Subject: Jet-shaped toy quadcopter with remote

Hello,

We make toys for chain stores and want a ready-to-fly foam quadcopter, shaped like a delta-wing jet, with its own hand remote. Children from eight up will fly it indoors and in calm gardens. We plan 200,000 sets a year at no more than US$9 ex works.

The aircraft must fit our box: at most 330 mm long, 290 mm wide and 60 mm high. It should weigh no more than 70 g, and the whole set, with cells in the remote, no more than 180 g. The remote may measure 115 x 100 x 50 mm and runs on household cells. Control range is 40 m.

We already pack a USB charging lead for 3.7 V packs with a two-pin BT2.0 plug, so the flight pack has to suit it and come out for charging. We want 0.08 hours of hovering at about 15 W. A later version will carry a 5 g camera on its back.

It will be crashed. It should survive a 1.5 m drop onto a wooden floor, and a wall must meet foam before it meets a blade. The child must see which way it points. A parent should be able to change a motor with a small screwdriver and no soldering. EN 71-1 and EN 62115 apply: batteries stay out of reach without a tool, and no fastener may come loose in the hand.

We run moulding, blow moulding, stamping, painting and board assembly ourselves. Nearby suppliers do die casting, foam, rubber, springs, wire, machining, motors and batteries.

Regards,
Product manager, flying toys

**Design reasoning**

**Weight comes first**

Everything hangs on lift. I aim for a 60 g aircraft, so that it flies at 65 g with the camera. Each of four rotors then carries 16 g in hover, on average. The other hard case is a banked landing, where one motor would meet the floor first if no foot stood outboard of it.

**Four round holes in a delta**

An X of rotors is the usual layout, but the front pair lands where a delta is narrow. With 62.5 mm arms and 58 mm holes, the front holes break out through the leading edge. Even with the outline enlarged about the rotor cross to the size limit, only 3 mm of foam would remain. A plus layout puts one rotor on the centre line ahead, one behind and one in each wing.

The nose and tail arms are 62.5 mm and the wing arms 56 mm. The shorter wing arm leaves 9 mm of foam at the leading edge, where 62.5 mm would leave 4 mm. The wing droops by 6 degrees and has fallen 5.9 mm at the motor, so the wing rotors sit 7 mm lower. There are no control surfaces, since rotor speeds do all the steering.

**Motors that the price allows**

Brushless motors last longer, but each needs a three-phase controller: twenty-four power switches in all, where brushed motors need four. The price decides for brushed coreless motors, 7 x 20 mm, with the propeller straight on the 1 mm shaft.

A 47 mm propeller of 21 mm pitch should give 22 g for 1.13 mN m at 32,000 rpm. Hover at 60 g takes 15 / 22 x 1.13 = 0.77 mN m on average, and 0.79 at the nose rotor, which carries most. The motor gives 0.62 x (1.5 - 0.14) = 0.84 mN m continuously and 1.15 at its 2 A limit, which is 22.4 g a rotor or 90 g in all. The nose motor's margin of about 6% rests on an estimated propeller, so its heating in hover must be tested even without the camera. The motor's own bronze bushes carry the rotor.

The propellers are moulded in polypropylene, which bends before it breaks. Two hands are needed for yaw. Only the press fit holds them, so the bore is held to 0.95 mm, plus or minus 0.03.

**A body of 9 grams**

Polystyrene foam cracks in a crash. Polypropylene bead foam (EPP) recovers, so I take that, at 25 g/l. The body's volume is about 350 cm3, which makes 9 g. At 60 g/l it would weigh 21 g and bring the aircraft to 72 g, and with the camera hover would need 0.99 mN m, beyond the motor's rating.

Steam-chest moulding forms wing, back, canopy, fins, rims and feet in one shot, with at least 1.2 degrees of draft on holes and pockets. The canopy is then painted orange over a primer for polypropylene, which adds about 0.1 g. The wing is 6 mm thick at the tips and nearly 8 at the nose. The nose is longer than the tail, so it is hollow from below, with a web across the pocket at the foot.

**One frame carries the hard loads**

Foam can't hold a motor true. Carbon rods would be light, but they need separate motor holders and glued joints on every aircraft. At 200,000 a year one ABS moulding does it all: a tray, four arms, motor sleeves and posts.

The arms are channels open below, 5 mm wide, 6 at the root, and 6.5 mm deep there, so the core pulls straight out and the leads press straight in. Two ribs run across the tray between opposite arms. At the wire windows these ribs are the weak section: two of 1.2 x 5.5 mm have a modulus of 12.1 mm3. With the wing motor 48 mm away and 45 MPa allowed, they bear 45 x 12.1 / 48 = 11 N, about 18 times the flying weight, before tray plate and battery holder help.

**The foam is clamped, not glued**

A ledge in the foam, 14.8 mm thick, is squeezed to 14 mm between the tray and a pod cover. Four screws pull the cover onto the frame's posts. The flight board lies between them, reachable from above.

**Battery from below**

Hover draws 15 / 3.7 = 4 A, and 0.08 hours of that is 0.32 Ah. A 300 mAh pack falls short, so I take 380 mAh: a pouch of 39 x 20 x 8 mm, 10 g, with a BT2.0 plug.

It lies in a walled ABS holder under the tray, with foam cushions at both ends. A door hooks in with two tongues and closes with one screw. The screw is necked, and a washer of 1.55 mm bore stops its 2 mm thread from backing out of the door. The remote's door uses the same screw, washer and insert. The power button is a push rod through the belly, inside a low collar.

**Wires and lamps**

Each arm has a 3 mm lamp: green at the nose, red at the tail, blue in the wings. Motor and lamp pairs run in the arm's channel and rise through the tray to plugs of 1.25 and 1.5 mm pitch, so neither fits the other's socket. Both radios use 2.4 GHz with a 30 mm wire, about a quarter wave.

**A remote for small hands**

Three AA cells would last longer, but at about 23 g each against 11.5 g they would bring the 158 g set to about 193 g. Three AAA cells stay within the limit.

They lie under a single board with two bought stick modules 57 mm apart, eight switches and a slide switch. Two ABS shells meet at a flat seam with a lip and four screws. A ring glued into each screw's well lets a 3 mm driver through, but not the screw's head. Buttons and slider are captive under the face, and a raised ring keeps each stick cap on its lever.

**Order of assembly and service**

Lamps, motors and soft caps go into the frame from below. Power button and board follow from above, then the leads are plugged in. The battery holder is screwed on below, the foam lowered over the frame, the cover screwed down and the propellers pressed on. The pack is plugged in below the belly before it goes into its bay.

To change a motor, pull off its propeller and take out the pack, then the holder and the cover, eight screws together. Lift off the foam, pull the plug, take off the cap and push the motor down.

**Check against the brief**

- Aircraft size: met, 293 x 259 x 59 mm.
- Remote: met, 100 x 88 x 43 mm over aerial and sticks, on three AAA cells.
- Mass: met by estimate, 60 g and 158 g for the set.
- Hover time and power: to be tested. At 15 W, 0.08 hours takes 0.32 of the pack's 0.38 Ah, and thrust sags toward the end.
- Charging lead: met, the pack has the BT2.0 plug and comes out.
- Camera: to be tested. On the middle of the cover it would leave the centre of mass about 1 mm forward and the nose motor at 0.86 mN m against 0.84 rated. So it sits 1 x 65 / 5 = 13 mm further back, where each motor hovers at 65 / 4 / 22 x 1.13 = 0.83 mN m. That is so near the rating that their heating must be tested. Near the end of the pack I expect 79 g of thrust, only 1.2 times the weight with camera. The camera is packed apart: above the cover, 47 + 8 = 55 mm over the floor, the box leaves only 60 - 55 = 5 mm.
- Wall meets foam first: met, blade tips stay at least 13 mm inside the outline. With plain holes, though, the blades would run about 2 mm above the foam at the wings' outer side, about 1 mm above it beside the tail rotor and level with it beside the nose rotor, and a finger could slide in. So a foam rim, 4 mm wide, rises round each hole to the top of the hub, about 1.6 mm above the blade tips. From above and below the holes stay open, and they need grilles if tests show that blades hurt a finger there. Grilles must lift off for a motor change, and hover be tested with them: with the camera, the motors' rating leaves 4 x 22 x 0.84 / 1.13 - 65 = 0.4 g for all of them. That is too little, so stronger motors or a lighter aircraft must come with them.
- Drop of 1.5 m: missed when banked, otherwise to be tested. With three feet near the middle and the wing motors' caps 3.5 mm above the floor, a banked landing could load those arms first. So two more foam feet stand outboard of those motors, and all five reach 8 mm lower, which nearly uses up the height limit. At 18 times the weight, though, stopping takes 1500 / 18 = 83 mm, and in a nearly level landing the caps touch after 3.5 + 8 = 11.5 mm. The thin wing that carries the outer feet may also bend up first. So the foam over those feet must become thicker and the arms' ribs deeper, and banked drops must then show that the arms survive.
- Range of 40 m: to be tested.
- Direction visible: to be tested. The lamps differ in colour, but they stand inside the rotor holes, and the foam hides all four in a level view from the side. From there the orange canopy marks the nose, about 10 mm high and 50 mm long, and children must show that they see it in flight.
- Motor change: met, no soldering. The frame must be supported at the sleeve when a propeller is pulled.
- EN 71-1 and EN 62115: missed on loose screws, otherwise to be tested. Both battery doors need a tool and keep their screws, and the rings in the wells keep those of the remote's shells, but the screws of holder and cover come free once undone. These eight need necks and washers like the doors', for which their shallow bosses must be worked out anew, and their shorter threads a pull test.
- US$9: not costed, and suppliers' prices for 200,000 sets must settle it before release. Brushed motors, one-piece frame and shared door hardware serve it.

The model that follows doesn't have the captive screws for holder and cover yet, nor the stronger wing and arms. They hold up its release, and so do the suppliers' prices, the motors' heating test, the finger test, the screws' pull test and the banked drops.

design.py (build123d, millimetres) builds the pieces and their assembly, and ends with product, the parts list, where each made piece names the folder of its shop programs. Its other words: bodies: what moves as one, the first standing still; joins: how the copies of a body hold; joints: a tree, each at 0 in the pose drawn; holds_by: the pair that keeps a setting, or hand, or load; stops: copies that meet at the end of a range; followers: pushed along until they touch; cables: drawn only; order: each copy with the way it comes from, and how far; show: about six seconds of the product at work; beside: lies by the product; yearly: how many are made in a year; spec: the ratings, loads, sizes and flows of such a product; turn: leaves its place by turning; drives: what moves each axis; tools: tool points with their payload; balances: it walks, flies, swims or balances; tolerances: datums, sizes and fits that matter, by piece. Part 1 of 2:

FILE: design.py
"""Foam delta-wing quadcopter with its remote. The nose points to -y; the aircraft's heights count from FOOT_DROP above the underside of its feet."""
import functools
import math

from build123d import *


DRAFT = 0.6                      # degrees, on injection mouldings
WALL = 1.0                       # aircraft mouldings
PLAY = 0.2                       # between mouldings that slide into each other

# Rotor cross
LONG_ARM, WING_ARM = 62.5, 56    # centre to nose and tail rotor, to wing rotor
LONG_HUB, WING_HUB = 41, 34      # top of the propeller hubs
LONG_HOLE, WING_HOLE = 58, 56    # rotor holes, at the height of the hubs
# name, bearing of the arm, its length, hub height, hole, blade angle at rest, sense of turning from above
ROTORS = [("nose", -90, LONG_ARM, LONG_HUB, LONG_HOLE, 56, -1), ("left", 0, WING_ARM, WING_HUB, WING_HOLE, 106, 1),
          ("tail", 90, LONG_ARM, LONG_HUB, LONG_HOLE, 122, -1), ("right", 180, WING_ARM, WING_HUB, WING_HOLE, 68, 1)]

# Foam body
FOAM_GRADE, FOAM_DENSITY = "EPP beads, black, steam-chest moulded, canopy painted orange", 25       # g/l
FOAM_DRAFT = 1.2
WING_Z, WING_T, WING_EDGE_R = 38, 6, 1.8     # ridge of the wing over the rotor cross, thickness, edge radius
ANHEDRAL, INCIDENCE = 6, 1
WING_TAPER, WING_TIP_Y = 0.45, 46.5          # degrees: from the tips forward, the plate thickens
PLANFORM = [(0, -182, 7), (9, -174.5, 10), (43, -85, 10), (133, WING_TIP_Y, 8), (18.5, 113.5, 3), (0, 103.5, 3)]   # x, y, corner radius
# y, half width and crown of the back, half width and keel of the belly
FUSELAGE = [(-178, 2.5, 33.5, 2.5, 30), (-174, 7, 38, 6, 28), (-168, 10.5, 40.5, 9, 26), (-158, 14.5, 42.5, 13, 23), (-140, 22, 45, 20, 19),
            (-115, 30, 46.5, 29, 15.5), (-90, 37, 47.3, 38, 14), (-62, 41, 48, 42, 13.5), (-30, 44, 48, 41, 13.5), (0, 44, 47.3, 40, 13.5),
            (30, 43, 45.7, 40, 13.8), (62, 40, 43.2, 41, 16.5), (82, 33, 41.7, 35, 20.5), (93, 25, 40.7, 27, 25), (101, 12, 38.8, 12, 35)]
BACK_SHAPE = [(0.3, 0.9), (0.6, 0.62), (0.85, 0.25)]       # share of the width, share of the height
BELLY_SHAPE = [(0.3, 0.995), (0.62, 0.94), (0.85, 0.56)]
CANOPY = [(-159, 5, 38, 40.5), (-155.5, 8.5, 37.5, 45), (-149, 12.5, 37, 48), (-140, 15.8, 36.5, 50), (-129, 17, 37.5, 50.8),
          (-119, 16.3, 39, 50.2), (-112.5, 14, 40.5, 48.2), (-109, 8, 41.5, 44.5)]       # y, half width, height of that width, crown
NACELLE = [(70, 64), (95.5, 48), (95.5, 82), (92.5, 87), (89.5, 84), (85.5, 88), (82.5, 85), (79.5, 89), (76, 86), (72, 91), (70, 85)]
NACELLE_UP, NACELLE_DOWN, NACELLE_KEEL_R = 3, 7, 8           # above and below the wing
FINS = [(77.8, 53.5, 84), (89.5, 47.5, 81.5)]                # x, front, rear
FIN_H, FIN_T, FIN_RAMP, FIN_TAIL = 9, 4, 16, 4
FEET = [(0, -123, 10, 7), (35, 46, 12, 3.5), (-35, 46, 12, 3.5),      # x, y, width, radius of toe and heel
        (97, 25, 12, 3.5), (-97, 25, 12, 3.5)]               # outboard of the wing motors, to land before them
FOOT_L, FOOT_DROP = 18, 8                                    # length, reach below height zero
RIM_W = 4                                                    # foam round the rotor holes, up to the top of the hubs
# The nose is hollow from below, to balance the aircraft: height, half width and y of the rear end, of the front end
NOSE_POCKET = [(10, 27, -97, 7.5, -162), (29, 26.4, -97.6, 7, -161.4), (39, 13, -99, 4, -152)]
NOSE_WEB = 6                                                 # across the pocket, at the foot
GROOVE_W, GROOVE_DEPTH = 1.3, 0.9
GROOVES = [                                                  # panel lines of the left half
    [(0, 100), (18, 109.5), (122, 47), (45, -66.5), (34.7, -93.5), (9, -165), (6, -168.5), (3, -165), (0, -168.5)],
    [(110, 37.3), (42, -63), (45, -66.5)], [(42, -63), (34.7, -70), (20, -80)], [(34.7, -70), (34.7, -93.5)],
    [(42, -63), (42, -20)], [(42, 20), (42, 76.5)], [(33, 34), (91.5, 43.5), (104.5, 38.5), (122, 47), (77, 12.5)],
    [(91.5, 10.3), (91.5, 48)], [(104.5, 38.5), (104.5, 65)], [(18.5, 90.4), (74, 58)], [(34.3, 81.2), (34.3, 106)], [(54, 69.7), (54, 95)],
    [(38, -19.5), (29.5, -26.5), (27, -23.3), (24.5, -26.5), (22, -23.3), (19.5, -26.5), (16, -22.5)]]

# Pod: the cover above and the frame's tray below clamp a ledge of the foam
POD_W, POD_L, POD_R = 33, 60, 4
COVER_SEAT, COVER_CROWN, COVER_SLOPE = 40, 47.5, 2           # crown over the centre; it falls to the rear
COVER_ARCH_W, COVER_ARCH_H, COVER_FLANK_H = 21, 1.9, 3.3
POSTS = [(sx * 12.8, sy * 26) for sx in (1, -1) for sy in (1, -1)]
POST_D, POST_SPIGOT = 3.6, 0.8
FOAM_GAP, FOAM_SQUEEZE = 0.3, 0.8
WELL_W, WELL_L = 27, 49                                      # opening for the board

# Cross frame
TRAY_TOP, TRAY_T, TRAY_SKIRT = 26, 1.2, 2.5
ARM_W, ARM_H, ARM_END_H = 5, 6.5, 4.9                        # deep at the lugs, tapering to the duct
WING_ARM_STEPS = [(17, 0), (23, 2.5), (39, 2.5), (43, 6.5)]  # distance from the centre, drop of the arm's top
CRANK_LEAD = 2.5                                             # the underside turns so much sooner, and the crank keeps its depth
LONG_ROOT, WING_ROOT = (26.2, 30.2), (13.6, 19.5)            # from where to where an arm laps the tray's ribs
ROOT_W, RIB_H, RIB_GAP = 6, 4.3, 3.6                         # two ribs across the tray join opposite arms
CLIP_GAP, CLIP_T = 1.1, 1                                    # ribs in the channel that pinch the motor's two leads
DUCT_L = 10                                                  # from the motor's axis
SLEEVE_D, SLEEVE_SKIRT = 9.2, 3
SLEEVE_BORE, SLEEVE_MOUTH = 7.15, 7.6
GRIP_RIBS, GRIP_RIB_W, GRIP = (0, 160, 200), 0.3, 0.15       # straight ribs grip the can and spring the sleeve oval
CAP_SQUEEZE = 0.7                                            # of the soft plug in the sleeve's mouth
CLAW_W, CLAW_REACH, CLAW_SLIT, CLAW_SLIT_H = 3, 2.3, 1, 5
SLOT_W, SLOT_H, EAR_H, EAR_OUT = 2.4, 9, 5, 1
LUG_Y, LUG_D, LUG_INSET, LUG_POST_H = 4.2, 3.6, 3.3, 5.5
LAMP_D, LAMP_INSET, LAMP_RISE, LAMP_BOSS = 3, 4.5, 4.5, 6.6
DOWEL_D = 1.4
TRAY_WINDOWS = [(s * x, s * y, 5.4, l) for x, y, l in ((6.8, -7.5, 7), (6.8, 13.5, 19)) for s in (1, -1)]      # x, y, width, length
LONG_WIRE_WAY, WING_WIRE_WAY, WIRE_WINDOW = 23, 12, 5.2      # where the leads rise through the tray, between its ribs

# Motor (coreless 720) and propeller
MOTOR_D, MOTOR_L, MOTOR_BUSH, SHAFT_D, SHAFT_L = 7, 20, 0.8, 1, 5.5
MOTOR_DROP = 6.5                                             # from the hub's top to the can's face
HUB_D, HUB_H, HUB_BORE = 4.2, 4.5, 0.95                      # 0.02 to 0.08 tight on the shaft as moulded
HUB_BORE_BAND = 0.03                                         # each way
PROP_D, PROP_PITCH = 47, 21                                  # the pitch suits the motor's 2 A
BLADE = [(1.4, 2.4), (4, 3.9), (7, 5.7), (10, 7.1), (13, 8), (16, 8.2), (19, 7.7), (21.3, 6.4), (22.8, 4.3), (PROP_D / 2, 1.8)]   # radius, chord in plan
BLADE_Z, BLADE_EDGE, BLADE_T, BLADE_STEEPEST = -2.3, 0.45, 0.95, 27

# Flight board, battery and their holder
BOARD_W, BOARD_L, BOARD_T, BOARD_Z = 25, 47, 0.8, 32
BOARD_SCREWS, BOARD_RESTS = [(9.3, -14), (-9.3, 14)], [(-10.8, -11), (10.8, 14)]
BOARD_NOTCH = (8, 2.2)                                       # for the leads, in the middle of each edge
SOCKET_SETBACK, SOCKET_ASIDE, SOCKET_H, PLUG_H = 4.4, 2.75, 4.2, 6     # each arm has one socket for its motor and one for its lamp
SOCKET_PITCH, LAMP_PITCH = 1.25, 1.5                         # Molex PicoBlade and JST ZH, 2 pins: neither plug fits the other's socket
BAROMETER_AT, PAD_W, PAD_R, PAD_T = (-8.5, 8.7), 6.4, 0.8, 3
GASKET_T, GASKET_WINDOW = 1.2, 3
AERIAL_AT, AERIAL_D, AERIAL_L = (9.5, 21.5), 0.8, 30         # a quarter wave at 2.4 GHz
BATTERY_W, BATTERY_L, BATTERY_T = 20, 39, 8                  # an 802036 pouch and 3 mm of protection board
BATTERY_X, BATTERY_Y, BATTERY_PLAY = 3, 5, 0.4
CUSHION_L, CUSHION_W, CUSHION_T, CUSHION_GAP = 13, 6, 2, 1.5           # foam at both ends of the pack, squeezed a quarter, and over it
CEILING_CUSHIONS = (-6, 13)
BELLY_Z, BAY_W, BAY_H, BAY_WALL = 13.5, 26.8, 8, 1.1
BAY_FRONT, BAY_REAR = (BATTERY_Y + s * (BATTERY_L / 2 + CUSHION_GAP) for s in (-1, 1))
DIVIDER_X = BATTERY_X - BATTERY_W / 2 - BATTERY_PLAY         # beyond it, a channel for the plug and the board's lead
CHANNEL_X = (DIVIDER_X - BAY_WALL - BAY_W / 2) / 2
LEAD_X, LEAD_NOTCH, LOOP_FRONT = -2.5, 2.8, -21.4            # the pack's leads leave it here, and turn back into the channel
BATTERY_PITCH, BATTERY_SOCKET = 2, (4.2, 8, 3)               # BT2.0 kind: thickness, length, solid end
BATTERY_SOCKET_Y, BATTERY_PAIR_L = -0.5, 14                  # rear of the socket; length with the plug in
PIGTAIL_PADS, PIGTAIL_HOLE = [(CHANNEL_X, 18.2), (CHANNEL_X, 20.6)], 1.1       # where the socket's lead is soldered into the board
DOOR_LEDGE, DOOR_REAR, DOOR_SCREW, DOOR_BOSS = 0.8, BAY_REAR + PLAY, (-6.5, -25.2), 6
DOOR_TONGUES, TONGUE_W, TONGUE_L = (-11, 10.8), 4, 2
DOOR_RIB_H = 1.5
KEY_AT, KEY_D, KEY_TRAVEL, KEY_SWITCH_H = (7, -21.3), 3.6, 0.2, 1.6
KEY_PLAY, KEY_PROUD = 0.3, 0.6                               # idle stroke; at the click the finger lands on the holder
KEY_GUARD_D, KEY_GUARD_H = 9, 1.1                            # a collar keeps a flat hand off the key
WIRE_D, BATTERY_WIRE_D = 0.6, 1.2

# Tapping screws: thread, head, head height, pilot, clearance hole
ST17, ST22 = (1.7, 3.2, 1.4, 1.35, 2), (2.2, 4.2, 1.8, 1.7, 2.5)
# Both battery doors: a necked M2 screw runs in a brass insert; a washer on its neck, tighter than the thread, keeps it in the door
CAPTIVE, CAPTIVE_L, NECK_D, NECK_L = (2, 3.8, 1.4, 2.2, 2.4), 8, 1.45, 5        # thread, head, head height, hole in the door, in the boss
RETAINER_D, RETAINER_BORE, RETAINER_T = 4, 1.55, 0.5
INSERT_D, INSERT_L = 3, 3

# Remote, lying on its back: the lamp is the origin, the aerial points to +y
GRIP_OUTLINE = [(0, 29.7), (12, 29.5), (24, 28.7), (35, 26.3), (41.2, 22.2), (45.5, 15), (48.6, 4), (50, -10), (49.8, -22), (47.5, -33),
                (42.5, -40.4), (35.5, -43.2), (29, -41), (24.7, -35.4), (20.6, -29.4), (14.5, -24.8), (7.5, -23), (0, -22.5)]
SEAM_Z, FACE_Z = 20, 33
SHELL_WALL, SHELL_RIM, LIP_H = 1.5, 1.9, 1.5
FRONT_ROUND, REAR_ROUND = 7, 6                               # how far the shoulders roll in
STUB = [(5.6, 24), (5.6, 37.2), (2.9, 38.7), (2.9, 41.6)]    # radius, y; a ball closes it
STUB_HEX = 5.4                                               # to the corners of its six facets
STICKS = [(-28.5, 9.3), (28.5, 9.3)]
STICK_PIVOT_Z, STICK_TILT, DOME_R, DOME_T, DOME_ANGLE = 26, 25, 11.5, 1.2, 80
KNOB_D, KNOB_TOP, LEVER_D, LEVER_FLATS, LEVER_TOP = 8.6, 17, 4, 3, 15      # heights over the pivot
RING = [(15, -3), (14.4, 0), (13.2, 2.8), (12, 2.8), (11.2, 2)]             # radius, height over the face
STICK_WINDOW, STICK_WINDOW_R = 18.6, 7                       # the gate: 25 deg on one axis, 21 deg on both at once
STICK_BOX, STICK_POT = 12, 2.6                               # the bought module
BUTTONS = [(s * x, y) for x, y in ((9.5, 16.4), (9.5, 3.7), (17.8, -8.8), (32, -11.7)) for s in (-1, 1)]
BUTTON_D, BUTTON_PROUD, BUTTON_GUIDE, BUTTON_TRAVEL, TACT_H = 8, 1.2, 4, 0.25, 7
BUTTON_FLANGE = -BUTTON_GUIDE - KEY_PLAY                     # clear of its guide, so that the shell never holds a switch down
SLIDER_Y, SLIDER_WINDOW, SLIDER_KNOB, SLIDER_TRAVEL = -10.7, (9, 4.6), 4.2, 4
SLIDER_PLATE, SLIDE_LEVER_H = (-2.8, -1.7), 12               # under the face; over the board
SLIDER_PROUD, SLIDER_RIBS, SLIDER_RIB_H = 1, (-1.5, 0, 1.5), 0.5       # a grip for the fingertip
PCB_Z, PCB_T, PCB_W, PCB_FRONT, PCB_REAR = 17.5, 1.2, 84, -16.5, 19.8
PCB_SCREWS = [(s * x, y) for x, y in ((9.5, -4.3), (38.5, -4.5)) for s in (-1, 1)]
PCB_RESTS = [(-9.5, 17), (9.5, 17)]
PCB_SOCKET_AT, PCB_AERIAL_AT = (-15, -13.6), (0, 15.5)
SHELL_SCREWS = [(s * x, y) for x, y in ((18, 22.7), (37, -29)) for s in (-1, 1)]
SHELL_SCREW_SEAT = 14.5
SCREW_RING_Z, SCREW_RING_T, SCREW_RING_BORE = 5.5, 1.5, 3.2  # in the well; the screw can back out of its boss, but not past the ring
CELL_D, CELL_L, CELL_PITCH, CELL_Y, CELL_Z = 10.3, 44.3, 10.7, 1.8, 6.9    # AAA (IEC R03)
CONTACT_X, CONTACT_W, CONTACT_H, CONTACT_DOME = 25.2, 9, 9.5, 1.5
BOX_W, BOX_TOP, BOX_WALL = 32.4, 12.4, 1.2
HATCH_L, HATCH_W, HATCH_SCREW, HATCH_EAR, HATCH_TONGUES = 54, 34.2, (0, 21.3), 3.4, (-21, 21)

REMOTE_AT, REMOTE_TURN = (129, -40), 37


def slope(degrees):
    return math.tan(math.radians(degrees))


def both_sides(half):
    """A closed outline from its left half, which starts and ends on the centre line."""
    return [*half, *[(-p[0], *p[1:]) for p in half[-2:0:-1]]]


def cone(x, y, z0, z1, d, draft=DRAFT):
    """A round boss or core pin, d across at z0, that narrows toward z1."""
    plane = Plane((x, y, z0), z_dir=(0, 0, 1 if z1 > z0 else -1))
    if not draft:
        return Solid.make_cylinder(d / 2, abs(z1 - z0), plane)
    return Solid.make_cone(d / 2, d / 2 - abs(z1 - z0) * slope(draft), abs(z1 - z0), plane)


def block(x, y, z0, z1, w, l, r=0, draft=DRAFT):
    """A rib, pad or pocket, w by l at z0 with corner radius r, that narrows toward z1."""
    with BuildPart() as part:
        for z, less in ((z0, 0), (z1, abs(z1 - z0) * slope(draft))):
            with BuildSketch(Plane.XY.offset(z)):
                with Locations((x, y)):
                    RectangleRounded(w - 2 * less, l - 2 * less, r - less) if r else Rectangle(w - 2 * less, l - 2 * less)
        loft(ruled=True)
    return part.part


def turned(profile, x=0, y=0, z=0):
    """A solid of revolution about the upright through x, y, from (radius, height over z)."""
    with BuildPart() as part:
        with BuildSketch(Plane.XZ):
            Polygon((0, profile[0][1]), *profile, (0, profile[-1][1]), align=None)
        revolve(axis=Axis.Z)
    return part.part.moved(Location((x, y, z)))


def rounded_outline(corners):
    """A face from (x, y, corner radius)."""
    with BuildSketch() as sketch:
        Polygon(*[c[:2] for c in corners], align=None)
        for x, y, r in corners:
            if r:
                fillet(sketch.vertices().sort_by_distance((x, y, 0))[0], r)
    return sketch.sketch


# ---------------------------------------------------------------- foam body

def wing_top(x, y):
    return WING_Z - abs(x) * slope(ANHEDRAL) + y * slope(INCIDENCE)


def wing_slab(top, bottom, reach=220):
    """All that lies between two depths under the wing's upper face."""
    corners = [(x, -reach, wing_top(x, -reach) - depth) for depth, xs in ((top, (-reach, 0, reach)), (bottom, (reach, 0, -reach))) for x in xs]
    return Solid.extrude(Face(Wire.make_polygon(corners)), (0, 2 * reach, 2 * reach * slope(INCIDENCE)))


def arch(y, half, foot, crown, shape):
    points = [(half, y, foot), *[(half * u, y, foot + (crown - foot) * h) for u, h in shape[::-1]], (0, y, crown)]
    return Edge.make_spline([Vector(p) for p in points + [(-x, y, z) for x, y, z in points[-2::-1]]], parameters=list(range(2 * len(points) - 1)))


@functools.cache
def fuselage():
    """Back and belly in one loft; both run out inside the wing."""
    sections = []
    for y, back, crown, belly, keel in FUSELAGE:
        top, bottom = arch(y, back, wing_top(back, y) - 1.5, crown, BACK_SHAPE), arch(y, belly, wing_top(belly, y) - WING_T + 1.5, keel, BELLY_SHAPE)
        sections.append(Wire([top, Edge.make_line(top @ 1, bottom @ 1), bottom, Edge.make_line(bottom @ 0, top @ 0)]))
    return Solid.make_loft(sections)


def canopy():
    sections = []
    for y, half, foot, crown in CANOPY:
        top = arch(y, half, foot, crown, [(0.35, 0.93), (0.66, 0.72), (0.88, 0.4)])
        sections.append(Wire([top, Edge.make_line(top @ 1, top @ 0)]))
    return Solid.make_loft(sections)


def nacelle():
    """The pod on the left wing's trailing edge, with its saw-tooth tail and two fins."""
    corners = [Vector(p) for p in NACELLE]
    inward = [Vector(0, 0, 1).cross((b - a).normalized()) for a, b in zip(corners, corners[1:] + corners[:1])]
    mitres = [(a + b) / (1 + a.dot(b)) for a, b in zip(inward[-1:] + inward[:-1], inward)]

    def ring(depth, inset, shorter=0):
        points = [p + m * inset - Vector(0, shorter * (p.Y > 70)) for p, m in zip(corners, mitres)]
        return Wire.make_polygon([(p.X, p.Y, wing_top(p.X, p.Y) - depth) for p in points])

    keel = WING_T + NACELLE_DOWN
    with BuildPart() as part:
        add(Solid.make_loft([ring(keel, 1.6, NACELLE_KEEL_R / 2), ring(keel - NACELLE_KEEL_R / 2, 0.5, 1), ring(WING_T / 2, 0),
                             ring(-NACELLE_UP / 2, 0.3), ring(-NACELLE_UP, 1.3)], ruled=True))
        for x, front, rear in FINS:
            foot, top = wing_top(x, front) - 1.5, wing_top(x, rear) + FIN_H
            with BuildPart(mode=Mode.PRIVATE) as fin:
                with BuildSketch(Plane.YZ.offset(x)):
                    add(rounded_outline([(front - 2, foot, 0), (rear + 1.5, foot, 0), (rear - FIN_TAIL, top, 1.5), (front + FIN_RAMP - 3, top, 14)]))
                extrude(amount=FIN_T, both=True)
                add(block(x, (front + rear) / 2, foot - 1, top + 1, FIN_T + 1, 60, draft=3), mode=Mode.INTERSECT)
                fillet([e for e in fin.edges() if abs(e.center().X - x) > 1 and e.center().Z > foot + 0.1], 0.8)
            add(fin.part)
    return part.part


def foot(x, y, wide, toe):
    """A landing foot, shaped like a faired wheel."""
    top = wing_top(x, y) - WING_T + 2
    with BuildPart() as part:
        with BuildSketch(Plane.YZ.offset(x)):
            add(rounded_outline([(y - FOOT_L / 2, -FOOT_DROP, toe), (y + FOOT_L / 2, -FOOT_DROP, toe), (y + FOOT_L / 2 + 2, top, 0), (y - FOOT_L / 2 - 2, top, 0)]))
        extrude(amount=wide, both=True)
        add(block(x, y, top + 1, -FOOT_DROP - 1, wide + 2, 40, draft=2), mode=Mode.INTERSECT)
        fillet([e for e in part.edges() if abs(e.center().X - x) > 1 and e.center().Z < top - 0.1], 2)
    return part.part


def grooves():
    """What the panel lines take out of wing and back."""
    with BuildPart() as part:
        with BuildSketch(Plane.XY.offset(15)):
            for line in GROOVES:
                for a, b in zip(line, line[1:]):
                    run = Vector(b) - Vector(a)
                    with Locations(Location((Vector(a) + Vector(b)) / 2, math.degrees(math.atan2(run.Y, run.X)))):
                        SlotCenterToCenter(run.length, GROOVE_W)
            mirror(about=Plane.YZ)
        extrude(amount=40)
        add(wing_slab(GROOVE_DEPTH, 40), mode=Mode.SUBTRACT)
        add(fuselage().moved(Location((0, 0, -GROOVE_DEPTH))), mode=Mode.SUBTRACT)
    return part.part


def rotor_at(bearing, length):
    return length * round(math.cos(math.radians(bearing))), length * round(math.sin(math.radians(bearing)))


def rotor_holes(low=8, high=55):
    return [cone(*rotor_at(bearing, length), high, low, hole + 2 * (high - hub) * slope(FOAM_DRAFT), FOAM_DRAFT) for _, bearing, length, hub, hole, *_ in ROTORS]


def rotor_rims():
    """Discs that rise from inside the wing to the top of each hub; the rotor holes leave a rim of them."""
    with BuildPart() as part:
        add([cone(*rotor_at(bearing, length), hub, hub - 12, hole + 2 * RIM_W, -FOAM_DRAFT) for _, bearing, length, hub, hole, *_ in ROTORS])
        add(wing_slab(3, 40), mode=Mode.SUBTRACT)
    return part.part


def foam_well():
    """The opening through the ledge, for the board and the four posts."""
    with BuildPart() as part:
        add(block(0, 0, TRAY_TOP - 2, COVER_SEAT + 2, WELL_W + 0.8, WELL_L + 0.8, 2, FOAM_DRAFT))
        for x, y in POSTS:
            add(block(x - math.copysign(0.7, x), y - math.copysign(1.5, y), TRAY_TOP - 2, COVER_SEAT + 2, POST_D + 3, POST_D + 4.6, 2.2, FOAM_DRAFT))
    return part.part


def foam_seats():
    """The pocket for tray and battery holder, and a slot for each arm, all open below."""
    with BuildPart() as part:
        add(block(0, 0, 6, TRAY_TOP - FOAM_SQUEEZE, POD_W + 1, POD_L + 1, POD_R + 0.5, FOAM_DRAFT))
        for _, bearing, length, _, hole, *_ in ROTORS:
            with Locations(Rotation(0, 0, bearing)):
                add(block(length - hole / 2 - 5, 0, 6, TRAY_TOP + FOAM_GAP, 16, ROOT_W + 1.4, 0, FOAM_DRAFT))
                add(block(arm_root(length)[1] - 4.2, 0, 6, TRAY_TOP + RIB_H + FOAM_GAP, 10, ROOT_W + 1.6, 0, FOAM_DRAFT))
    return part.part


def nose_pocket():
    """Round the nose foot, which runs up to the pocket's roof and is braced by a web."""
    x, y, wide, _ = FEET[0]
    with BuildPart() as part:
        for z, rear_half, rear, front_half, front in NOSE_POCKET:
            with BuildSketch(Plane.XY.offset(z)):
                add(rounded_outline([(-front_half, front, 3), (front_half, front, 3), (rear_half, rear, 4), (-rear_half, rear, 4)]))
        loft(ruled=True)
        for w, l, r in ((wide + 4, FOOT_L + 5, 3), (80, NOSE_WEB + 1, 0)):
            add(block(x, y, NOSE_POCKET[-1][0] + 1, NOSE_POCKET[0][0] - 1, w, l, r, FOAM_DRAFT), mode=Mode.SUBTRACT)
    return part.part


@functools.cache
def foam_skin():
    """The body's outer shape, before holes and pockets."""
    with BuildPart() as part:
        with BuildSketch():
            add(rounded_outline(both_sides(PLANFORM)))
        extrude(amount=60)
        upper = Plane((0, 0, WING_Z), z_dir=(slope(ANHEDRAL), -slope(INCIDENCE), 1))
        lower = Plane((0, WING_TIP_Y, wing_top(0, WING_TIP_Y) - WING_T), z_dir=(slope(ANHEDRAL), -slope(INCIDENCE + WING_TAPER), 1))
        split(bisect_by=upper, keep=Keep.BOTTOM)
        split(bisect_by=lower, keep=Keep.TOP)
        fillet([e for f in part.faces() if abs(f.normal_at().Z) > 0.9 for e in f.edges()], WING_EDGE_R)
        split(bisect_by=Plane.YZ, keep=Keep.TOP)
        mirror(about=Plane.YZ)
        add(fuselage())
        add(grooves(), mode=Mode.SUBTRACT)
        add(canopy())
        pod = nacelle()
        add([pod, pod.mirror(Plane.YZ)])
        add([foot(*place) for place in FEET])
    return part.part


def cover_recess():
    return block(0, 0, 55, COVER_SEAT, POD_W + 1, POD_L + 1, POD_R + 0.5, FOAM_DRAFT)


def make_foam_body():
    with BuildPart() as part:
        add(foam_skin())
        add(rotor_rims())
        add(rotor_holes(), mode=Mode.SUBTRACT)
        add(cover_recess(), mode=Mode.SUBTRACT)
        add(foam_seats(), mode=Mode.SUBTRACT)
        add(foam_well(), mode=Mode.SUBTRACT)
        add(nose_pocket(), mode=Mode.SUBTRACT)
    return part.part


# ---------------------------------------------------------------- pod cover

def cover_roof(drop):
    """All that lies under the cover's arched face, or under a face so much lower."""
    y, half, arch_half = -POD_L / 2 - 2, POD_W / 2 + 1, COVER_ARCH_W / 2
    crown = COVER_CROWN - y * slope(COVER_SLOPE) - drop
    with BuildSketch(Plane.XZ.offset(-y)) as section:
        with BuildLine():
            ThreePointArc((-arch_half, crown - COVER_ARCH_H), (0, crown), (arch_half, crown - COVER_ARCH_H))
            Polyline((arch_half, crown - COVER_ARCH_H), (half, crown - COVER_FLANK_H), (half, 30), (-half, 30), (-half, crown - COVER_FLANK_H), (-arch_half, crown - COVER_ARCH_H))
        make_face()
        fillet([v for v in section.vertices() if abs(abs(v.X) - arch_half) < 0.01], 8)
    return Solid.extrude(section.sketch.face(), (0, -2 * y, 2 * y * slope(COVER_SLOPE)))


def make_pod_cover():
    _, head, _, _, clear = ST17
    with BuildPart() as part:
        add(block(0, 0, COVER_SEAT, 52, POD_W, POD_L, POD_R, 1))
        add(cover_roof(0), mode=Mode.INTERSECT)
        fillet([e for e in part.edges() if min((e @ 0).Z, (e @ 1).Z) > COVER_SEAT + 1 and e.length < POD_L - 1], 0.4)
        with BuildPart(mode=Mode.PRIVATE) as room:
            add(block(0, 0, COVER_SEAT - 1, 52, POD_W - 2 * WALL, POD_L - 2 * WALL, POD_R - WALL, 1))
            add(cover_roof(WALL), mode=Mode.INTERSECT)
            for x, y in POSTS:      # screw bosses, joined fully to the corners
                add(block(x + math.copysign(2, x), y + math.copysign(2, y), 52, COVER_SEAT - 2, head + 6.9, head + 6.9, 3, 1), mode=Mode.SUBTRACT)
        add(room.part, mode=Mode.SUBTRACT)
        for x, y in POSTS:
            add(cone(x, y, COVER_SEAT + POST_SPIGOT + WALL, 52, head + 0.8, -1), mode=Mode.SUBTRACT)
            add(cone(x, y, COVER_SEAT, COVER_SEAT + POST_SPIGOT, POST_D + 0.7, 15), mode=Mode.SUBTRACT)
            add(cone(x, y, COVER_SEAT, 52, clear, 0), mode=Mode.SUBTRACT)
    return part.part


# ---------------------------------------------------------------- cross frame

def arm_root(length):
    return LONG_ROOT if length == LONG_ARM else WING_ROOT


def arm_line(length):
    """The top of an arm, from its root to the motor: (distance from the centre, height)."""
    steps = [*WING_ARM_STEPS, (length, WING_ARM_STEPS[-1][1])] if length == WING_ARM else [(length, 0)]
    return [(r, TRAY_TOP - drop) for r, drop in [(arm_root(length)[0], 0), *steps]]


def height_on(line, r):
    return next(z0 + (z1 - z0) * (r - r0) / (r1 - r0) for (r0, z0), (r1, z1) in zip(line, line[1:]) if r <= r1)


def arm_top(length, r):
    return height_on(arm_line(length), r)


def sleeve_foot(hub):
    return hub - MOTOR_DROP - MOTOR_L - SLEEVE_SKIRT


def arm_rim(length, hub, hole):
    """The open underside of an arm and of the duct that leads down its motor sleeve."""
    line, duct = arm_line(length), length - DUCT_L
    end = line[-1][1] - ARM_END_H
    if length == WING_ARM:
        (inner, high), (outer, _), (crank, _) = line[2:5]
        turns = [(inner - CRANK_LEAD, high - ARM_H), (outer - CRANK_LEAD, high - ARM_H), (crank - CRANK_LEAD, end)]
    else:
        turns = [(lamp_radius(length, hole) + LAMP_BOSS / 2 + 1, TRAY_TOP - ARM_H)]
    return [(line[0][0] + 0.1, TRAY_TOP - ARM_H), *turns, (duct - 1, end), (duct, end - 1), (duct + 0.5, sleeve_foot(hub)), (length, sleeve_foot(hub))]


def along_arm(outline, width):
    """A side view (distance, height), made so wide at the tray's top; the cheeks have draft."""
    with BuildPart() as part:
        with BuildSketch(Plane.XZ):
            Polygon(*outline, align=None)
        extrude(amount=width, both=True)
        add(block(40, 0, 0, 50, 100, width + 2 * TRAY_TOP * slope(DRAFT)), mode=Mode.INTERSECT)
    return part.part


def lug_radius(length, hole):
    return length - hole / 2 + LUG_INSET


def lamp_radius(length, hole):
    return length - hole / 2 + LAMP_INSET


def arm_shoe(length, hub, hole):
    """The widened root of an arm, and the two ribs that carry its cheeks on over the tray."""
    (root, end), rim, crest = arm_root(length), arm_rim(length, hub, hole), TRAY_TOP + RIB_H
    with BuildPart() as part:
        add(along_arm([(0, TRAY_TOP), (root, TRAY_TOP), rim[0], (end + 0.1, height_on(rim, end + 0.1)), (end, arm_top(length, end)), (end - 1.5, crest), (0, crest)], ROOT_W))
        add(block(end / 2, 0, crest, TRAY_TOP, end + 2, RIB_GAP + 0.1), mode=Mode.SUBTRACT)
    return part.part


def arm_solid(length, hub, hole):
    """One arm along +x with its lugs and motor sleeve, before it is hollowed."""
    face, base, lug = hub - MOTOR_DROP, sleeve_foot(hub), lug_radius(length, hole)
    top = arm_top(length, lug)
    with BuildPart() as part:
        add(along_arm(arm_line(length) + arm_rim(length, hub, hole)[::-1], ARM_W))
        add(arm_shoe(length, hub, hole))
        add(cone(lamp_radius(length, hole), 0, top - ARM_H, top, LAMP_BOSS))
        add(cone(length, 0, base, face + WALL, SLEEVE_D + 0.6, 0.85))
        for side in (1, -1):
            add(block(length, side * SLEEVE_D / 2, base + SLOT_H, base + SLOT_H + EAR_H, SLOT_W - 0.2, 2 * EAR_OUT, draft=2))
            add(block(lug, side * (LUG_Y + 0.4) / 2 + side * 1.1, top - ARM_H, top - 0.5, LUG_D, LUG_Y + 1, 1.5))
        add(cone(lug, lug_side(length) * LUG_Y, top - 1, top + LUG_POST_H, LUG_D - 0.2, 1))
        if length == WING_ARM:      # two ribs on the lowered outer part
            r0, z0 = arm_line(length)[-2]
            for side in (1, -1):
                add(block((r0 - 2 + length - 2) / 2, side * 1.5, z0 - 0.5, z0 + 1, length - r0, 0.9))
    return part.part


def lug_side(length):
    return 1 if length == LONG_ARM else -1


def claw_gap(length, hub):
    """What is cut from the sleeve's top, so that only two springy claws reach over the can."""
    face = hub - MOTOR_DROP
    with BuildPart() as part:
        add(block(length, 0, face, face + 3, 12, 2 * CLAW_REACH, draft=0))
        for side in (1, -1):
            add(block(length + side * (CLAW_W / 2 + 3), 0, face, face + 3, 6, 12, draft=0))
            add(block(length + side * (CLAW_W + CLAW_SLIT) / 2, 0, face + 0.5, face - CLAW_SLIT_H, CLAW_SLIT + 0.2, 12, draft=1))
    return part.part


def sleeve_slots(length, hub):
    base = sleeve_foot(hub)
    return block(length, 0, base - 1, base + SLOT_H, SLOT_W + 0.25, 14)


def grip_rib(foot, top):
    """A crush rib in the sleeve's bore at +x, with a lead-in; only its flanks have draft."""
    crest, root = (MOTOR_D - GRIP) / 2, SLEEVE_MOUTH / 2 + 0.1
    with BuildPart() as part:
        for z, inner, crest_w, root_w in ((foot, root - 0.1, 0.1, 0.3), (foot + 1.5, crest, GRIP_RIB_W / 3, 1), (top, crest, GRIP_RIB_W * 5 / 3, 1.6)):
            with BuildSketch(Plane.XY.offset(z)):
                Polygon((inner, crest_w / 2), (inner, -crest_w / 2), (root, -root_w / 2), (root, root_w / 2), align=None)
        loft(ruled=True)
    return part.part


def lead_clips(length, hub, hole):
    """Two pairs of ribs in an arm's channel, each with a lead-in from below."""
    with BuildPart() as part:
        for r in (lamp_radius(length, hole) + 4.6, length - DUCT_L - 2):
            low = height_on(arm_rim(length, hub, hole), r - CLIP_T / 2) + 0.3
            for side in (1, -1):
                for z, gap, thick in ((low, CLIP_GAP + 1, CLIP_T - 0.1), (low + 0.7, CLIP_GAP + 0.08, CLIP_T - 0.08), (arm_top(length, r), CLIP_GAP, CLIP_T)):
                    with BuildSketch(Plane.XY.offset(z)):
                        with Locations((r, side * (gap + ARM_W) / 4)):
                            Rectangle(thick, (ARM_W - gap) / 2)
                loft(ruled=True)
    return part.part


def arm_room(length, hub, hole):
    """Wire channel, motor seat and the holes of one arm."""
    face, base, lug = hub - MOTOR_DROP, sleeve_foot(hub), lug_radius(length, hole)
    top, line, duct_end = arm_top(length, lug), arm_line(length), length - SLEEVE_D / 2 - 0.35
    ceiling = [(line[0][0] - 1, line[0][1] - TRAY_T), *[(r - 0.4, z - TRAY_T) for r, z in line[1:-1]], (duct_end, line[-1][1] - TRAY_T)]
    with BuildPart() as part:
        add(along_arm([*ceiling, (duct_end + 0.2, base + SLEEVE_SKIRT), (length, base + SLEEVE_SKIRT), (length, 1), (line[0][0] - 1, 1)], ARM_W - 1.9))
        add(lead_clips(length, hub, hole), mode=Mode.SUBTRACT)
        add(turned([(SLEEVE_MOUTH / 2 + 0.2, base - 0.1), (SLEEVE_MOUTH / 2, base + 0.4), (SLEEVE_BORE / 2, face)], length))
        with Locations(*[Location((length, 0), angle) for angle in GRIP_RIBS]):
            add(grip_rib(base + SLEEVE_SKIRT + 0.5, face), mode=Mode.SUBTRACT)
        add(sleeve_slots(length, hub))
        add(cone(lamp_radius(length, hole), 0, top - 2, top + 1, LAMP_D + 0.1, 0))
        add(cone(lug, lug_side(length) * LUG_Y, top - ARM_H, BELLY_Z + 11.5, ST17[3] + 0.08))
        add(cone(lug, -lug_side(length) * LUG_Y, top - ARM_H, top - 1.5, DOWEL_D + 2 * PLAY, 1))
    return part.part


def wire_windows():
    """Where the arms' leads and plugs rise through the tray, and the battery socket goes down through it: (x, y, width, length)."""
    long, wing = (root[0] - WIRE_WINDOW / 2 - 0.4 for root in (LONG_ROOT, WING_ROOT))
    return [*[(0, s * long, RIB_GAP - 0.1, WIRE_WINDOW) for s in (1, -1)], *[(s * wing, 0, WIRE_WINDOW, RIB_GAP - 0.1) for s in (1, -1)],
            (CHANNEL_X + 4.7, PIGTAIL_PADS[0][1] + 1.2, 4.8, 6.6)]


def make_cross_frame():
    with BuildPart() as part:
        add(block(0, 0, TRAY_TOP - TRAY_SKIRT, TRAY_TOP, POD_W - 0.6, POD_L - 0.6, POD_R - 0.3))
        add(block(0, 0, TRAY_TOP - 3, TRAY_TOP - TRAY_T, POD_W - 2.5, POD_L - 2.5, POD_R - 1.25), mode=Mode.SUBTRACT)
        for _, bearing, length, hub, hole, *_ in ROTORS:
            with Locations(Rotation(0, 0, bearing)):
                add(arm_solid(length, hub, hole))
                add(arm_room(length, hub, hole), mode=Mode.SUBTRACT)
                add(claw_gap(length, hub), mode=Mode.SUBTRACT)
        for x, y in POSTS:
            add(cone(x, y, TRAY_TOP, COVER_SEAT + POST_SPIGOT, POST_D + 0.5, 1))
            add(cone(x, y, COVER_SEAT + 1, COVER_SEAT - 5.5, ST17[3] + 0.08), mode=Mode.SUBTRACT)
            add(cone(x, y, TRAY_TOP - TRAY_T, TRAY_TOP + 7, POST_D - 1.7), mode=Mode.SUBTRACT)
        for x, y in BOARD_SCREWS:
            add(cone(x, y, TRAY_TOP, BOARD_Z, POST_D + 0.15, 1))
            add(cone(x, y, BOARD_Z, TRAY_TOP - 0.3, ST17[3] + 0.08, 1), mode=Mode.SUBTRACT)
        for x, y in BOARD_RESTS:
            add(cone(x, y, TRAY_TOP, BOARD_Z, 1.8))
        for x, y, w, l in TRAY_WINDOWS + wire_windows():
            add(block(x, y, TRAY_TOP - TRAY_T - 0.5, TRAY_TOP + 0.5, w, l, 1), mode=Mode.SUBTRACT)
        for x, y in PIGTAIL_PADS:   # slots that grip the battery socket's leads, and keep a tug off their solder
            add(block(x + 1.4, y, TRAY_TOP - TRAY_T - 0.5, TRAY_TOP + 0.5, 4, BATTERY_WIRE_D - 0.1, 0.5), mode=Mode.SUBTRACT)
        add(cone(*KEY_AT, TRAY_TOP - 2, TRAY_TOP + 1, KEY_D + 2 * PLAY, 0), mode=Mode.SUBTRACT)
    return part.part


# ---------------------------------------------------------------- propellers

def blade_chord(r, chord, sense):
    """Plan half width and rise of the chord at radius r; the leading edge is the high one."""
    return chord / 2, sense * min(PROP_PITCH / (2 * math.pi * r), slope(BLADE_STEEPEST))


def blade(sense):
    sections = []
    for r, chord in BLADE:
        half, rise = blade_chord(r, chord, sense)
        thick = max(BLADE_T + 0.02 * (16 - r), 0.75)
        point = lambda y, z: Vector(r, y, BLADE_Z + y * rise + z)
        a, b, c, d = point(-half, BLADE_EDGE / 2), point(half, BLADE_EDGE / 2), point(half, -BLADE_EDGE / 2), point(-half, -BLADE_EDGE / 2)
        back = Edge.make_spline([a, point(0, thick - BLADE_EDGE / 2), b], parameters=[0, 1, 2])
        sections.append(Wire([back, Edge.make_line(b, c), Edge.make_line(c, d), Edge.make_line(d, a)]))
    return Solid.make_loft(sections)


def propeller(sense):
    """Two blades on a hub whose top is the origin; sense 1 lifts when it turns anticlockwise from above."""
    with BuildPart() as part:
        Cylinder(HUB_D / 2, HUB_H, align=(Align.CENTER, Align.CENTER, Align.MAX))
        fillet(part.edges().filter_by(GeomType.CIRCLE), 0.4)
        with PolarLocations(0, 2):
            add(blade(sense))
        with BuildSketch():         # the ring round the gate pip
            Circle(1.3)
            Circle(0.6, mode=Mode.SUBTRACT)
        extrude(amount=-0.25, mode=Mode.SUBTRACT)
        add(cone(0, 0, -HUB_H, SHAFT_L - MOTOR_DROP + 0.3, HUB_BORE, 0), mode=Mode.SUBTRACT)
        add(cone(0, 0, -HUB_H, -HUB_H + 0.4, HUB_BORE + 0.5, 35), mode=Mode.SUBTRACT)
    return part.part


def make_propeller_a():
    return propeller(-1)


def make_propeller_b():
    return propeller(1)


# ---------------------------------------------------------------- under the pod

def make_motor_cap():
    """A soft plug that closes a motor sleeve and its duct, and holds the can up against the claws; the duct is at -x."""
    with BuildPart() as part:
        with BuildSketch():
            Circle(SLEEVE_D / 2 + 0.3)
            with Locations((-DUCT_L / 2 + 0.25, 0)):
                RectangleRounded(DUCT_L - 0.5, ARM_W + 0.4, 0.8)
        extrude(amount=-WALL)
        with BuildPart(mode=Mode.PRIVATE) as plug:
            Cylinder((SLEEVE_MOUTH + CAP_SQUEEZE) / 2, SLEEVE_SKIRT, align=(Align.CENTER, Align.CENTER, Align.MIN))
            chamfer(plug.edges().sort_by(Axis.Z)[-1], 0.6)
            add(cone(0, 0, SLEEVE_SKIRT, 0, ARM_W - 1.4), mode=Mode.SUBTRACT)
            add(block(-MOTOR_D / 2, 0, SLEEVE_SKIRT, 0, MOTOR_D, ARM_W - 1.6), mode=Mode.SUBTRACT)
        add(plug.part)
    return part.part


def bay_outline(grow, rear, r):
    """The bay with the corner for the pack's leads, grown by so much at its front and sides."""
    half, step = BAY_W / 2 + grow, LEAD_X + LEAD_NOTCH / 2 + grow
    return rounded_outline([(-half, LOOP_FRONT - grow, r), (step, LOOP_FRONT - grow, r), (step, BAY_FRONT - grow, 0), (half, BAY_FRONT - grow, r), (half, rear, r), (-half, rear, r)])


def door_outline(gap):
    """The battery door with its screw ear, and gap all round."""
    with BuildSketch() as sketch:
        add(bay_outline(DOOR_LEDGE + gap, DOOR_REAR + gap, 1 + gap))
        with Locations((DOOR_SCREW[0], DOOR_SCREW[1] + 2)):
            SlotCenterToCenter(4, DOOR_BOSS - 0.6 + 2 * gap, rotation=90)
    return sketch.sketch


def bay_solid(z0, z1, grow, r):
    """That outline from z0 to z1, narrowing toward z1."""
    less = abs(z1 - z0) * slope(DRAFT)
    with BuildPart() as part:
        for z, more, corner in ((z0, grow, r), (z1, grow - less, r - less)):
            with BuildSketch(Plane.XY.offset(z)):
                add(bay_outline(more, BAY_REAR + more, corner))
        loft(ruled=True)
    return part.part


def lead_notch():
    """The way for the pack's leads under the bay's front stop."""
    return block(LEAD_X, BAY_FRONT - BAY_WALL / 2, BELLY_Z + WALL, BELLY_Z + BAY_H - 1.8, LEAD_NOTCH, BAY_WALL + 0.6)


def insert_seat(x, y, face, start):
    """For a door screw whose head bears at face: the washer's recess at start, free room for the thread, and the insert's seat, which it is drawn onto."""
    top = face + CAPTIVE_L
    return [cone(x, y, start, start + RETAINER_T, RETAINER_D + 2 * PLAY), cone(x, y, top - INSERT_L, start, CAPTIVE[4] + 0.05),
            cone(x, y, top - INSERT_L, top + 1, INSERT_D, 0)]


def lug_places():
    """For each arm: where its screw and its dowel stand, and the height of the lugs' underside."""
    places = []
    for _, bearing, length, _, hole, *_ in ROTORS:
        lug, side = lug_radius(length, hole), lug_side(length) * LUG_Y
        screw, dowel = [(Rotation(0, 0, bearing) * Pos(lug, y)).position for y in (side, -side)]
        places.append(((screw.X, screw.Y), (dowel.X, dowel.Y), arm_top(length, lug) - ARM_H))
    return places

def make_battery_holder():
    """A walled bay for the pack, a channel for its plug, and the power button's guide."""
    floor, rim, boss_top = BELLY_Z + WALL, BELLY_Z + BAY_H, BELLY_Z + CAPTIVE_L
    with BuildPart() as part:
        with BuildSketch(Plane.XY.offset(BELLY_Z)):
            RectangleRounded(POD_W - 0.2, POD_L - 0.2, POD_R)
            for _, bearing, length, _, hole, *_ in ROTORS:       # tongues that close the foam's slots
                lug = lug_radius(length, hole)
                with Locations(Rotation(0, 0, bearing)):
                    with Locations((lug / 2, 0)):
                        Rectangle(lug, ROOT_W + 0.5)
                    with Locations((lug, 0)):
                        SlotCenterToCenter(2 * LUG_Y, LUG_D + 0.5, rotation=90)
        extrude(amount=WALL)
        with BuildPart(mode=Mode.PRIVATE) as guard:
            add(turned([(KEY_GUARD_D / 2 + WALL - 0.1, -KEY_GUARD_H), (KEY_GUARD_D / 2 + WALL, 0)], *KEY_AT, BELLY_Z))
            add(cone(*KEY_AT, BELLY_Z - KEY_GUARD_H, BELLY_Z, KEY_GUARD_D + 0.2, 5), mode=Mode.SUBTRACT)
            split(bisect_by=Plane.XZ.offset(DOOR_LEDGE + 1 - BAY_FRONT))
        add(guard.part)
        with BuildSketch(Plane.XY.offset(BELLY_Z)):
            add(door_outline(PLAY))
        extrude(amount=WALL, mode=Mode.SUBTRACT)
        with BuildPart(mode=Mode.PRIVATE) as bay:
            add(bay_solid(floor, floor + WALL, DOOR_LEDGE + PLAY + WALL, 2))
            add(block(*DOOR_SCREW, floor, floor + WALL, DOOR_BOSS + 1.6, DOOR_BOSS + 1.6, 3))
            add(bay_solid(floor + WALL, rim, BAY_WALL + 0.1, 1.5))
            add(cone(*DOOR_SCREW, floor + WALL, boss_top, DOOR_BOSS + 0.2))
            add(cone(*KEY_AT, floor, rim, KEY_D + 2.8))
            for _, bearing, length, _, hole, *_ in ROTORS:       # a rib along each tongue, and a notch where the arm crosses the wall
                lug, root = lug_radius(length, hole), arm_root(length)[0]
                with Locations(Rotation(0, 0, bearing)):
                    add(block((root + lug) / 2, 0, floor, arm_top(length, lug) - ARM_H - PLAY, lug - root, WALL + 0.1))
                    if bearing != -90:
                        add(block(root + 1, 0, rim, TRAY_TOP - ARM_H - 0.7, 4, ROOT_W + 0.8), mode=Mode.SUBTRACT)
            with BuildPart(mode=Mode.PRIVATE) as room:
                add(bay_solid(rim, floor, 0.07, 0.5))
                add(block(DIVIDER_X - BAY_WALL / 2, BATTERY_Y, floor, rim, BAY_WALL + 0.05, BAY_REAR - BAY_FRONT + 1), mode=Mode.SUBTRACT)
                add(block((DIVIDER_X - BAY_WALL - 0.1) / 2, BAY_FRONT - BAY_WALL / 2, floor, rim, BAY_WALL - DIVIDER_X - 0.05, BAY_WALL + 0.05), mode=Mode.SUBTRACT)
            add(room.part, mode=Mode.SUBTRACT)
            add(lead_notch(), mode=Mode.SUBTRACT)
            for x in DOOR_TONGUES:
                add(block(x, DOOR_REAR + 1, rim, floor, TONGUE_W + 0.7, 5), mode=Mode.SUBTRACT)
            add(insert_seat(*DOOR_SCREW, BELLY_Z, floor), mode=Mode.SUBTRACT)
        add(bay.part)
        add(turned([(KEY_D / 2 + 0.12, BELLY_Z), (KEY_D / 2 + 0.2, rim - 0.6), (KEY_D / 2 + 0.65, rim)], *KEY_AT), mode=Mode.SUBTRACT)
        for screw, dowel, top in lug_places():
            add(cone(*screw, floor, top, LUG_D + 0.4))
            add(cone(*dowel, floor, top, LUG_D - 0.8))
            add(cone(*dowel, top, top + 1.6, DOWEL_D, 0))
            add(cone(*dowel, top + 1.6, top + 2, DOWEL_D, 35))
            across = (abs(screw[0] - dowel[0]) + WALL, abs(screw[1] - dowel[1]) + WALL)
            add(block((screw[0] + dowel[0]) / 2, (screw[1] + dowel[1]) / 2, floor, top - PLAY, across[0] + 0.25, across[1] + 0.25))
            add(cone(*screw, BELLY_Z, top, ST17[4] + 0.1), mode=Mode.SUBTRACT)
    return part.part


def make_battery_door():
    floor = BELLY_Z + WALL
    with BuildPart() as part:
        with BuildSketch(Plane.XY.offset(BELLY_Z)):
            add(door_outline(0))
            with Locations(DOOR_SCREW):
                Circle(CAPTIVE[3] / 2, mode=Mode.SUBTRACT)
        extrude(amount=WALL)
        rear = DOOR_REAR - 1.6
        for x in DOOR_TONGUES:      # they hook over the holder's floor
            with BuildSketch(Plane.YZ.offset(x)):
                Polygon((rear, floor), (DOOR_REAR, floor), (DOOR_REAR, floor + 0.1), (DOOR_REAR + TONGUE_L - 0.5, floor + 0.1), (DOOR_REAR + TONGUE_L, floor + 0.4),
                        (DOOR_REAR + TONGUE_L, floor + 1.2), (rear + 1.1, floor + 1.2), align=None)
            extrude(amount=TONGUE_W / 2, both=True)
        for x, front in ((DOOR_SCREW[0], LOOP_FRONT), (-DOOR_SCREW[0], BAY_FRONT)):       # two ribs stiffen it; its inner face stays flat for the pouch
            add(block(x, (front + BAY_REAR - 1) / 2, BELLY_Z, BELLY_Z - DOOR_RIB_H, WALL + 0.05, BAY_REAR - 1 - front, 0, 1))
    return part.part


def make_battery_cushion():
    with BuildPart() as part:
        with BuildSketch():
            RectangleRounded(CUSHION_W, CUSHION_L, PAD_R)
        extrude(amount=CUSHION_T)
    return part.part


def make_power_button():
    """A push rod from the belly up to the key under the board, guided by tray and holder; its head is the origin."""
    head = BOARD_Z - KEY_SWITCH_H - KEY_PLAY - TRAY_TOP
    with BuildPart() as part:
        add(cone(0, 0, -head + WALL + 0.2, 0, KEY_D, 5))
        add(cone(0, 0, -head, -head + WALL + 0.2, KEY_D + 1.8, 1))
        add(cone(0, 0, -head, -head - TRAY_TOP + BELLY_Z - KEY_PROUD, KEY_D))
        fillet(part.edges().sort_by(Axis.Z)[0], 0.8)
    return part.part


def arm_sockets(side):
    """Place and bearing of the four motor sockets (side 1) or lamp sockets (-1); each stands inside the notch where its leads come up."""
    spots = [(Rotation(0, 0, bearing) * Pos(wire_way(length) - SOCKET_SETBACK, side * SOCKET_ASIDE)).position for _, bearing, length, *_ in ROTORS]
    return [(spot.X, spot.Y, rotor[1]) for spot, rotor in zip(spots, ROTORS)]


def wire_way(length):
    return LONG_WIRE_WAY if length == LONG_ARM else WING_WIRE_WAY


def pins(count, pitch):
    return [(k - (count - 1) / 2) * pitch for k in range(count)]


def flight_board_outline():
    with BuildSketch() as sketch:
        RectangleRounded(BOARD_W, BOARD_L, 2)
        wide, deep = BOARD_NOTCH
        with Locations((0, BOARD_L / 2), (0, -BOARD_L / 2)):
            RectangleRounded(wide, 2 * deep, 1, mode=Mode.SUBTRACT)
        with Locations((BOARD_W / 2, 0), (-BOARD_W / 2, 0)):
            RectangleRounded(2 * deep, wide, 1, mode=Mode.SUBTRACT)
    return sketch.sketch


def make_flight_board():
    with BuildPart() as part:
        with BuildSketch():
            add(flight_board_outline())
            with Locations(*BOARD_SCREWS):
                Circle(ST17[4] / 2, mode=Mode.SUBTRACT)
            for side, pitch, hole in ((1, SOCKET_PITCH, 0.5), (-1, LAMP_PITCH, 0.7)):
                for x, y, bearing in arm_sockets(side):
                    with Locations(Location((x, y), bearing)), Locations(*[(0, v) for v in pins(2, pitch)]):
                        Circle(hole / 2, mode=Mode.SUBTRACT)
            with Locations(*PIGTAIL_PADS):
                Circle(PIGTAIL_HOLE / 2, mode=Mode.SUBTRACT)
            with Locations(AERIAL_AT):
                Circle(0.5, mode=Mode.SUBTRACT)
        extrude(amount=BOARD_T)
    return part.part


def make_barometer_gasket():
    """A frame of foam tape round the sensor, which carries the pad."""
    with BuildPart() as part:
        with BuildSketch():
            RectangleRounded(PAD_W, PAD_W, PAD_R)
            RectangleRounded(GASKET_WINDOW, GASKET_WINDOW, PAD_R / 2, mode=Mode.SUBTRACT)
        extrude(amount=GASKET_T)
    return part.part


def make_barometer_pad():
    """Open-cell foam that keeps the rotor wash off the barometer."""
    with BuildPart() as part:
        with BuildSketch():
            RectangleRounded(PAD_W, PAD_W, PAD_R)
        extrude(amount=PAD_T)
    return part.part


# ---------------------------------------------------------------- bought for the aircraft

def make_motor():
    """The can's face is the origin."""
    with BuildPart() as part:
        Cylinder(MOTOR_D / 2, MOTOR_L, align=(Align.CENTER, Align.CENTER, Align.MAX))
        chamfer(part.edges().filter_by(GeomType.CIRCLE), 0.25)
        add(cone(0, 0, 0, MOTOR_BUSH, 2.6, 0))
        add(cone(0, 0, -MOTOR_L + 1, MOTOR_BUSH, SHAFT_D + 0.06, 0), mode=Mode.SUBTRACT)
        add(cone(0, 0, -MOTOR_L + 2.5, -2, MOTOR_D - 0.8, 0), mode=Mode.SUBTRACT)
        add(cone(0, 0, -2, -MOTOR_L + 5.5, 4.6, 0))             # the magnet, inside the cup
        add(cone(0, 0, -MOTOR_L + 1, MOTOR_BUSH, SHAFT_D + 0.06, 0), mode=Mode.SUBTRACT)
    return part.part


def make_motor_rotor():
    """Shaft and self-supporting cup winding."""
    with BuildPart() as part:
        add(cone(0, 0, -MOTOR_L + 4, -2.6, MOTOR_D - 1.1, 0))
        add(cone(0, 0, -MOTOR_L + 5.2, -2, 4.9, 0), mode=Mode.SUBTRACT)
        add(cone(0, 0, -MOTOR_L + 2.55, -MOTOR_L + 4, 1.8, 0))  # commutator
        add(cone(0, 0, -MOTOR_L + 1.05, SHAFT_L, SHAFT_D, 0))
        chamfer(part.edges().sort_by(Axis.Z)[-1], 0.15)
    return part.part


def make_arm_lamp():
    """A 3 mm lamp without a flange; the arm's top is the origin."""
    with BuildPart() as part:
        add(cone(0, 0, -WALL - 0.3, LAMP_RISE, LAMP_D, 0))
        fillet(part.edges().sort_by(Axis.Z)[-1], LAMP_D / 2 - 0.1)
    return part.part


def socket(pitch, deep, high, pin, solid=1):
    """A keyed two-pole socket with its poles along y, standing on z = 0; without pins it ends a lead."""
    long = pitch + 3 + (pitch > 1.5)
    with BuildPart() as part:
        add(block(0, 0, 0, high, deep, long, draft=0))
        add(block(0, 0, solid, high, deep - 1, long - 1, draft=0), mode=Mode.SUBTRACT)
        add(block(-deep / 2, 0, solid + 0.5, high, 1.2, 1.1, draft=0), mode=Mode.SUBTRACT)
        for y in pins(2, pitch) if pin else ():
            add(cone(0, y, 0, -2, pin, 0))
    return part.part


def plug(pitch, deep, high, top, solid=1):
    """The plug of that socket, in the socket's coordinates."""
    long = pitch + 3 + (pitch > 1.5)
    with BuildPart() as part:
        add(block(0, 0, solid, high + 0.2, deep - 0.98, long - 0.98, draft=0))
        chamfer(part.edges().group_by(Axis.Z)[0], 0.3)
        add(block(0, 0, high + 0.2, top, deep - 0.4, long - 0.2, draft=0))
        add(block(-deep / 2 + 0.5, 0, solid + 0.8, high + 0.2, 0.6, 0.9, draft=0))
    return part.part


def make_arm_socket():
    return socket(SOCKET_PITCH, 3.2, SOCKET_H, 0.4)


def make_arm_plug():
    return plug(SOCKET_PITCH, 3.2, SOCKET_H, PLUG_H)


def make_lamp_socket():
    return socket(LAMP_PITCH, 3.5, SOCKET_H, 0.5)


def make_lamp_plug():
    return plug(LAMP_PITCH, 3.5, SOCKET_H, PLUG_H)


def make_battery_socket():
    deep, high, solid = BATTERY_SOCKET
    return socket(BATTERY_PITCH, deep, high, 0, solid)


def make_battery_plug():
    deep, high, solid = BATTERY_SOCKET
    return plug(BATTERY_PITCH, deep, high, BATTERY_PAIR_L, solid)


def make_battery():
    """The pouch with its protection board taped in at the -y end."""
    with BuildPart() as part:
        Box(BATTERY_W, BATTERY_L, BATTERY_T, align=(Align.CENTER, Align.CENTER, Align.MIN))
        fillet(part.edges(), 1.2)
    return part.part


def tact_switch(w, l, h, stem):
    with BuildPart() as part:
        add(block(0, 0, 0, h, w, l, draft=0))
        add(cone(0, 0, h, h / 3, stem + 0.1, 0), mode=Mode.SUBTRACT)
    return part.part


def tact_plunger(h, stem, top, travel):
    with BuildPart() as part:
        add(cone(0, 0, h / 3 + travel, top, stem, 0))
    return part.part


def make_key_switch():
    return tact_switch(3, 2.5, 1.2, 1.5)


def make_key_plunger():
    return tact_plunger(1.2, 1.5, KEY_SWITCH_H, KEY_TRAVEL)


def aerial(rise):
    """A stiff wire that rises from its hole in the board and runs on along +x."""
    with BuildPart() as part:
        with BuildLine():
            FilletPolyline((0, 0, -1.6), (0, 0, rise), (AERIAL_L - rise - 1.6, 0, rise), radius=1.2)
        with BuildSketch(Plane.XY.offset(-1.6)):
            Circle(AERIAL_D / 2)
        sweep()
    return part.part


def make_flight_aerial():
    return aerial(10)


def pan_screw(size, shank):
    """A pan head with a cross recess on a shank of (radius, height), from the tip up."""
    _, head, high, *_ = size
    with BuildPart() as part:
        add(turned([*shank, (head / 2, 0), (head / 2, 0.58 * high), (0.34 * head, high)]))
        for w, l in ((0.55 * head, 0.14 * head), (0.14 * head, 0.55 * head)):
            add(block(0, 0, high, 0.35 * high, w, l, draft=8), mode=Mode.SUBTRACT)
    return part.part


def screw(size, length):
    d = size[0]
    return pan_screw(size, [(0.09 * d, -length), (d / 2, -length + 0.8 * d), (d / 2, 0)])


def make_door_screw():
    r = CAPTIVE[0] / 2
    return pan_screw(CAPTIVE, [(r - 0.25, -CAPTIVE_L), (r, -CAPTIVE_L + 0.25), (r, -NECK_L), (NECK_D / 2, -NECK_L), (NECK_D / 2, 0)])


def make_door_washer():
    with BuildPart() as part:
        with BuildSketch():
            Circle(RETAINER_D / 2)
            Circle(RETAINER_BORE / 2, mode=Mode.SUBTRACT)
        extrude(amount=RETAINER_T)
    return part.part
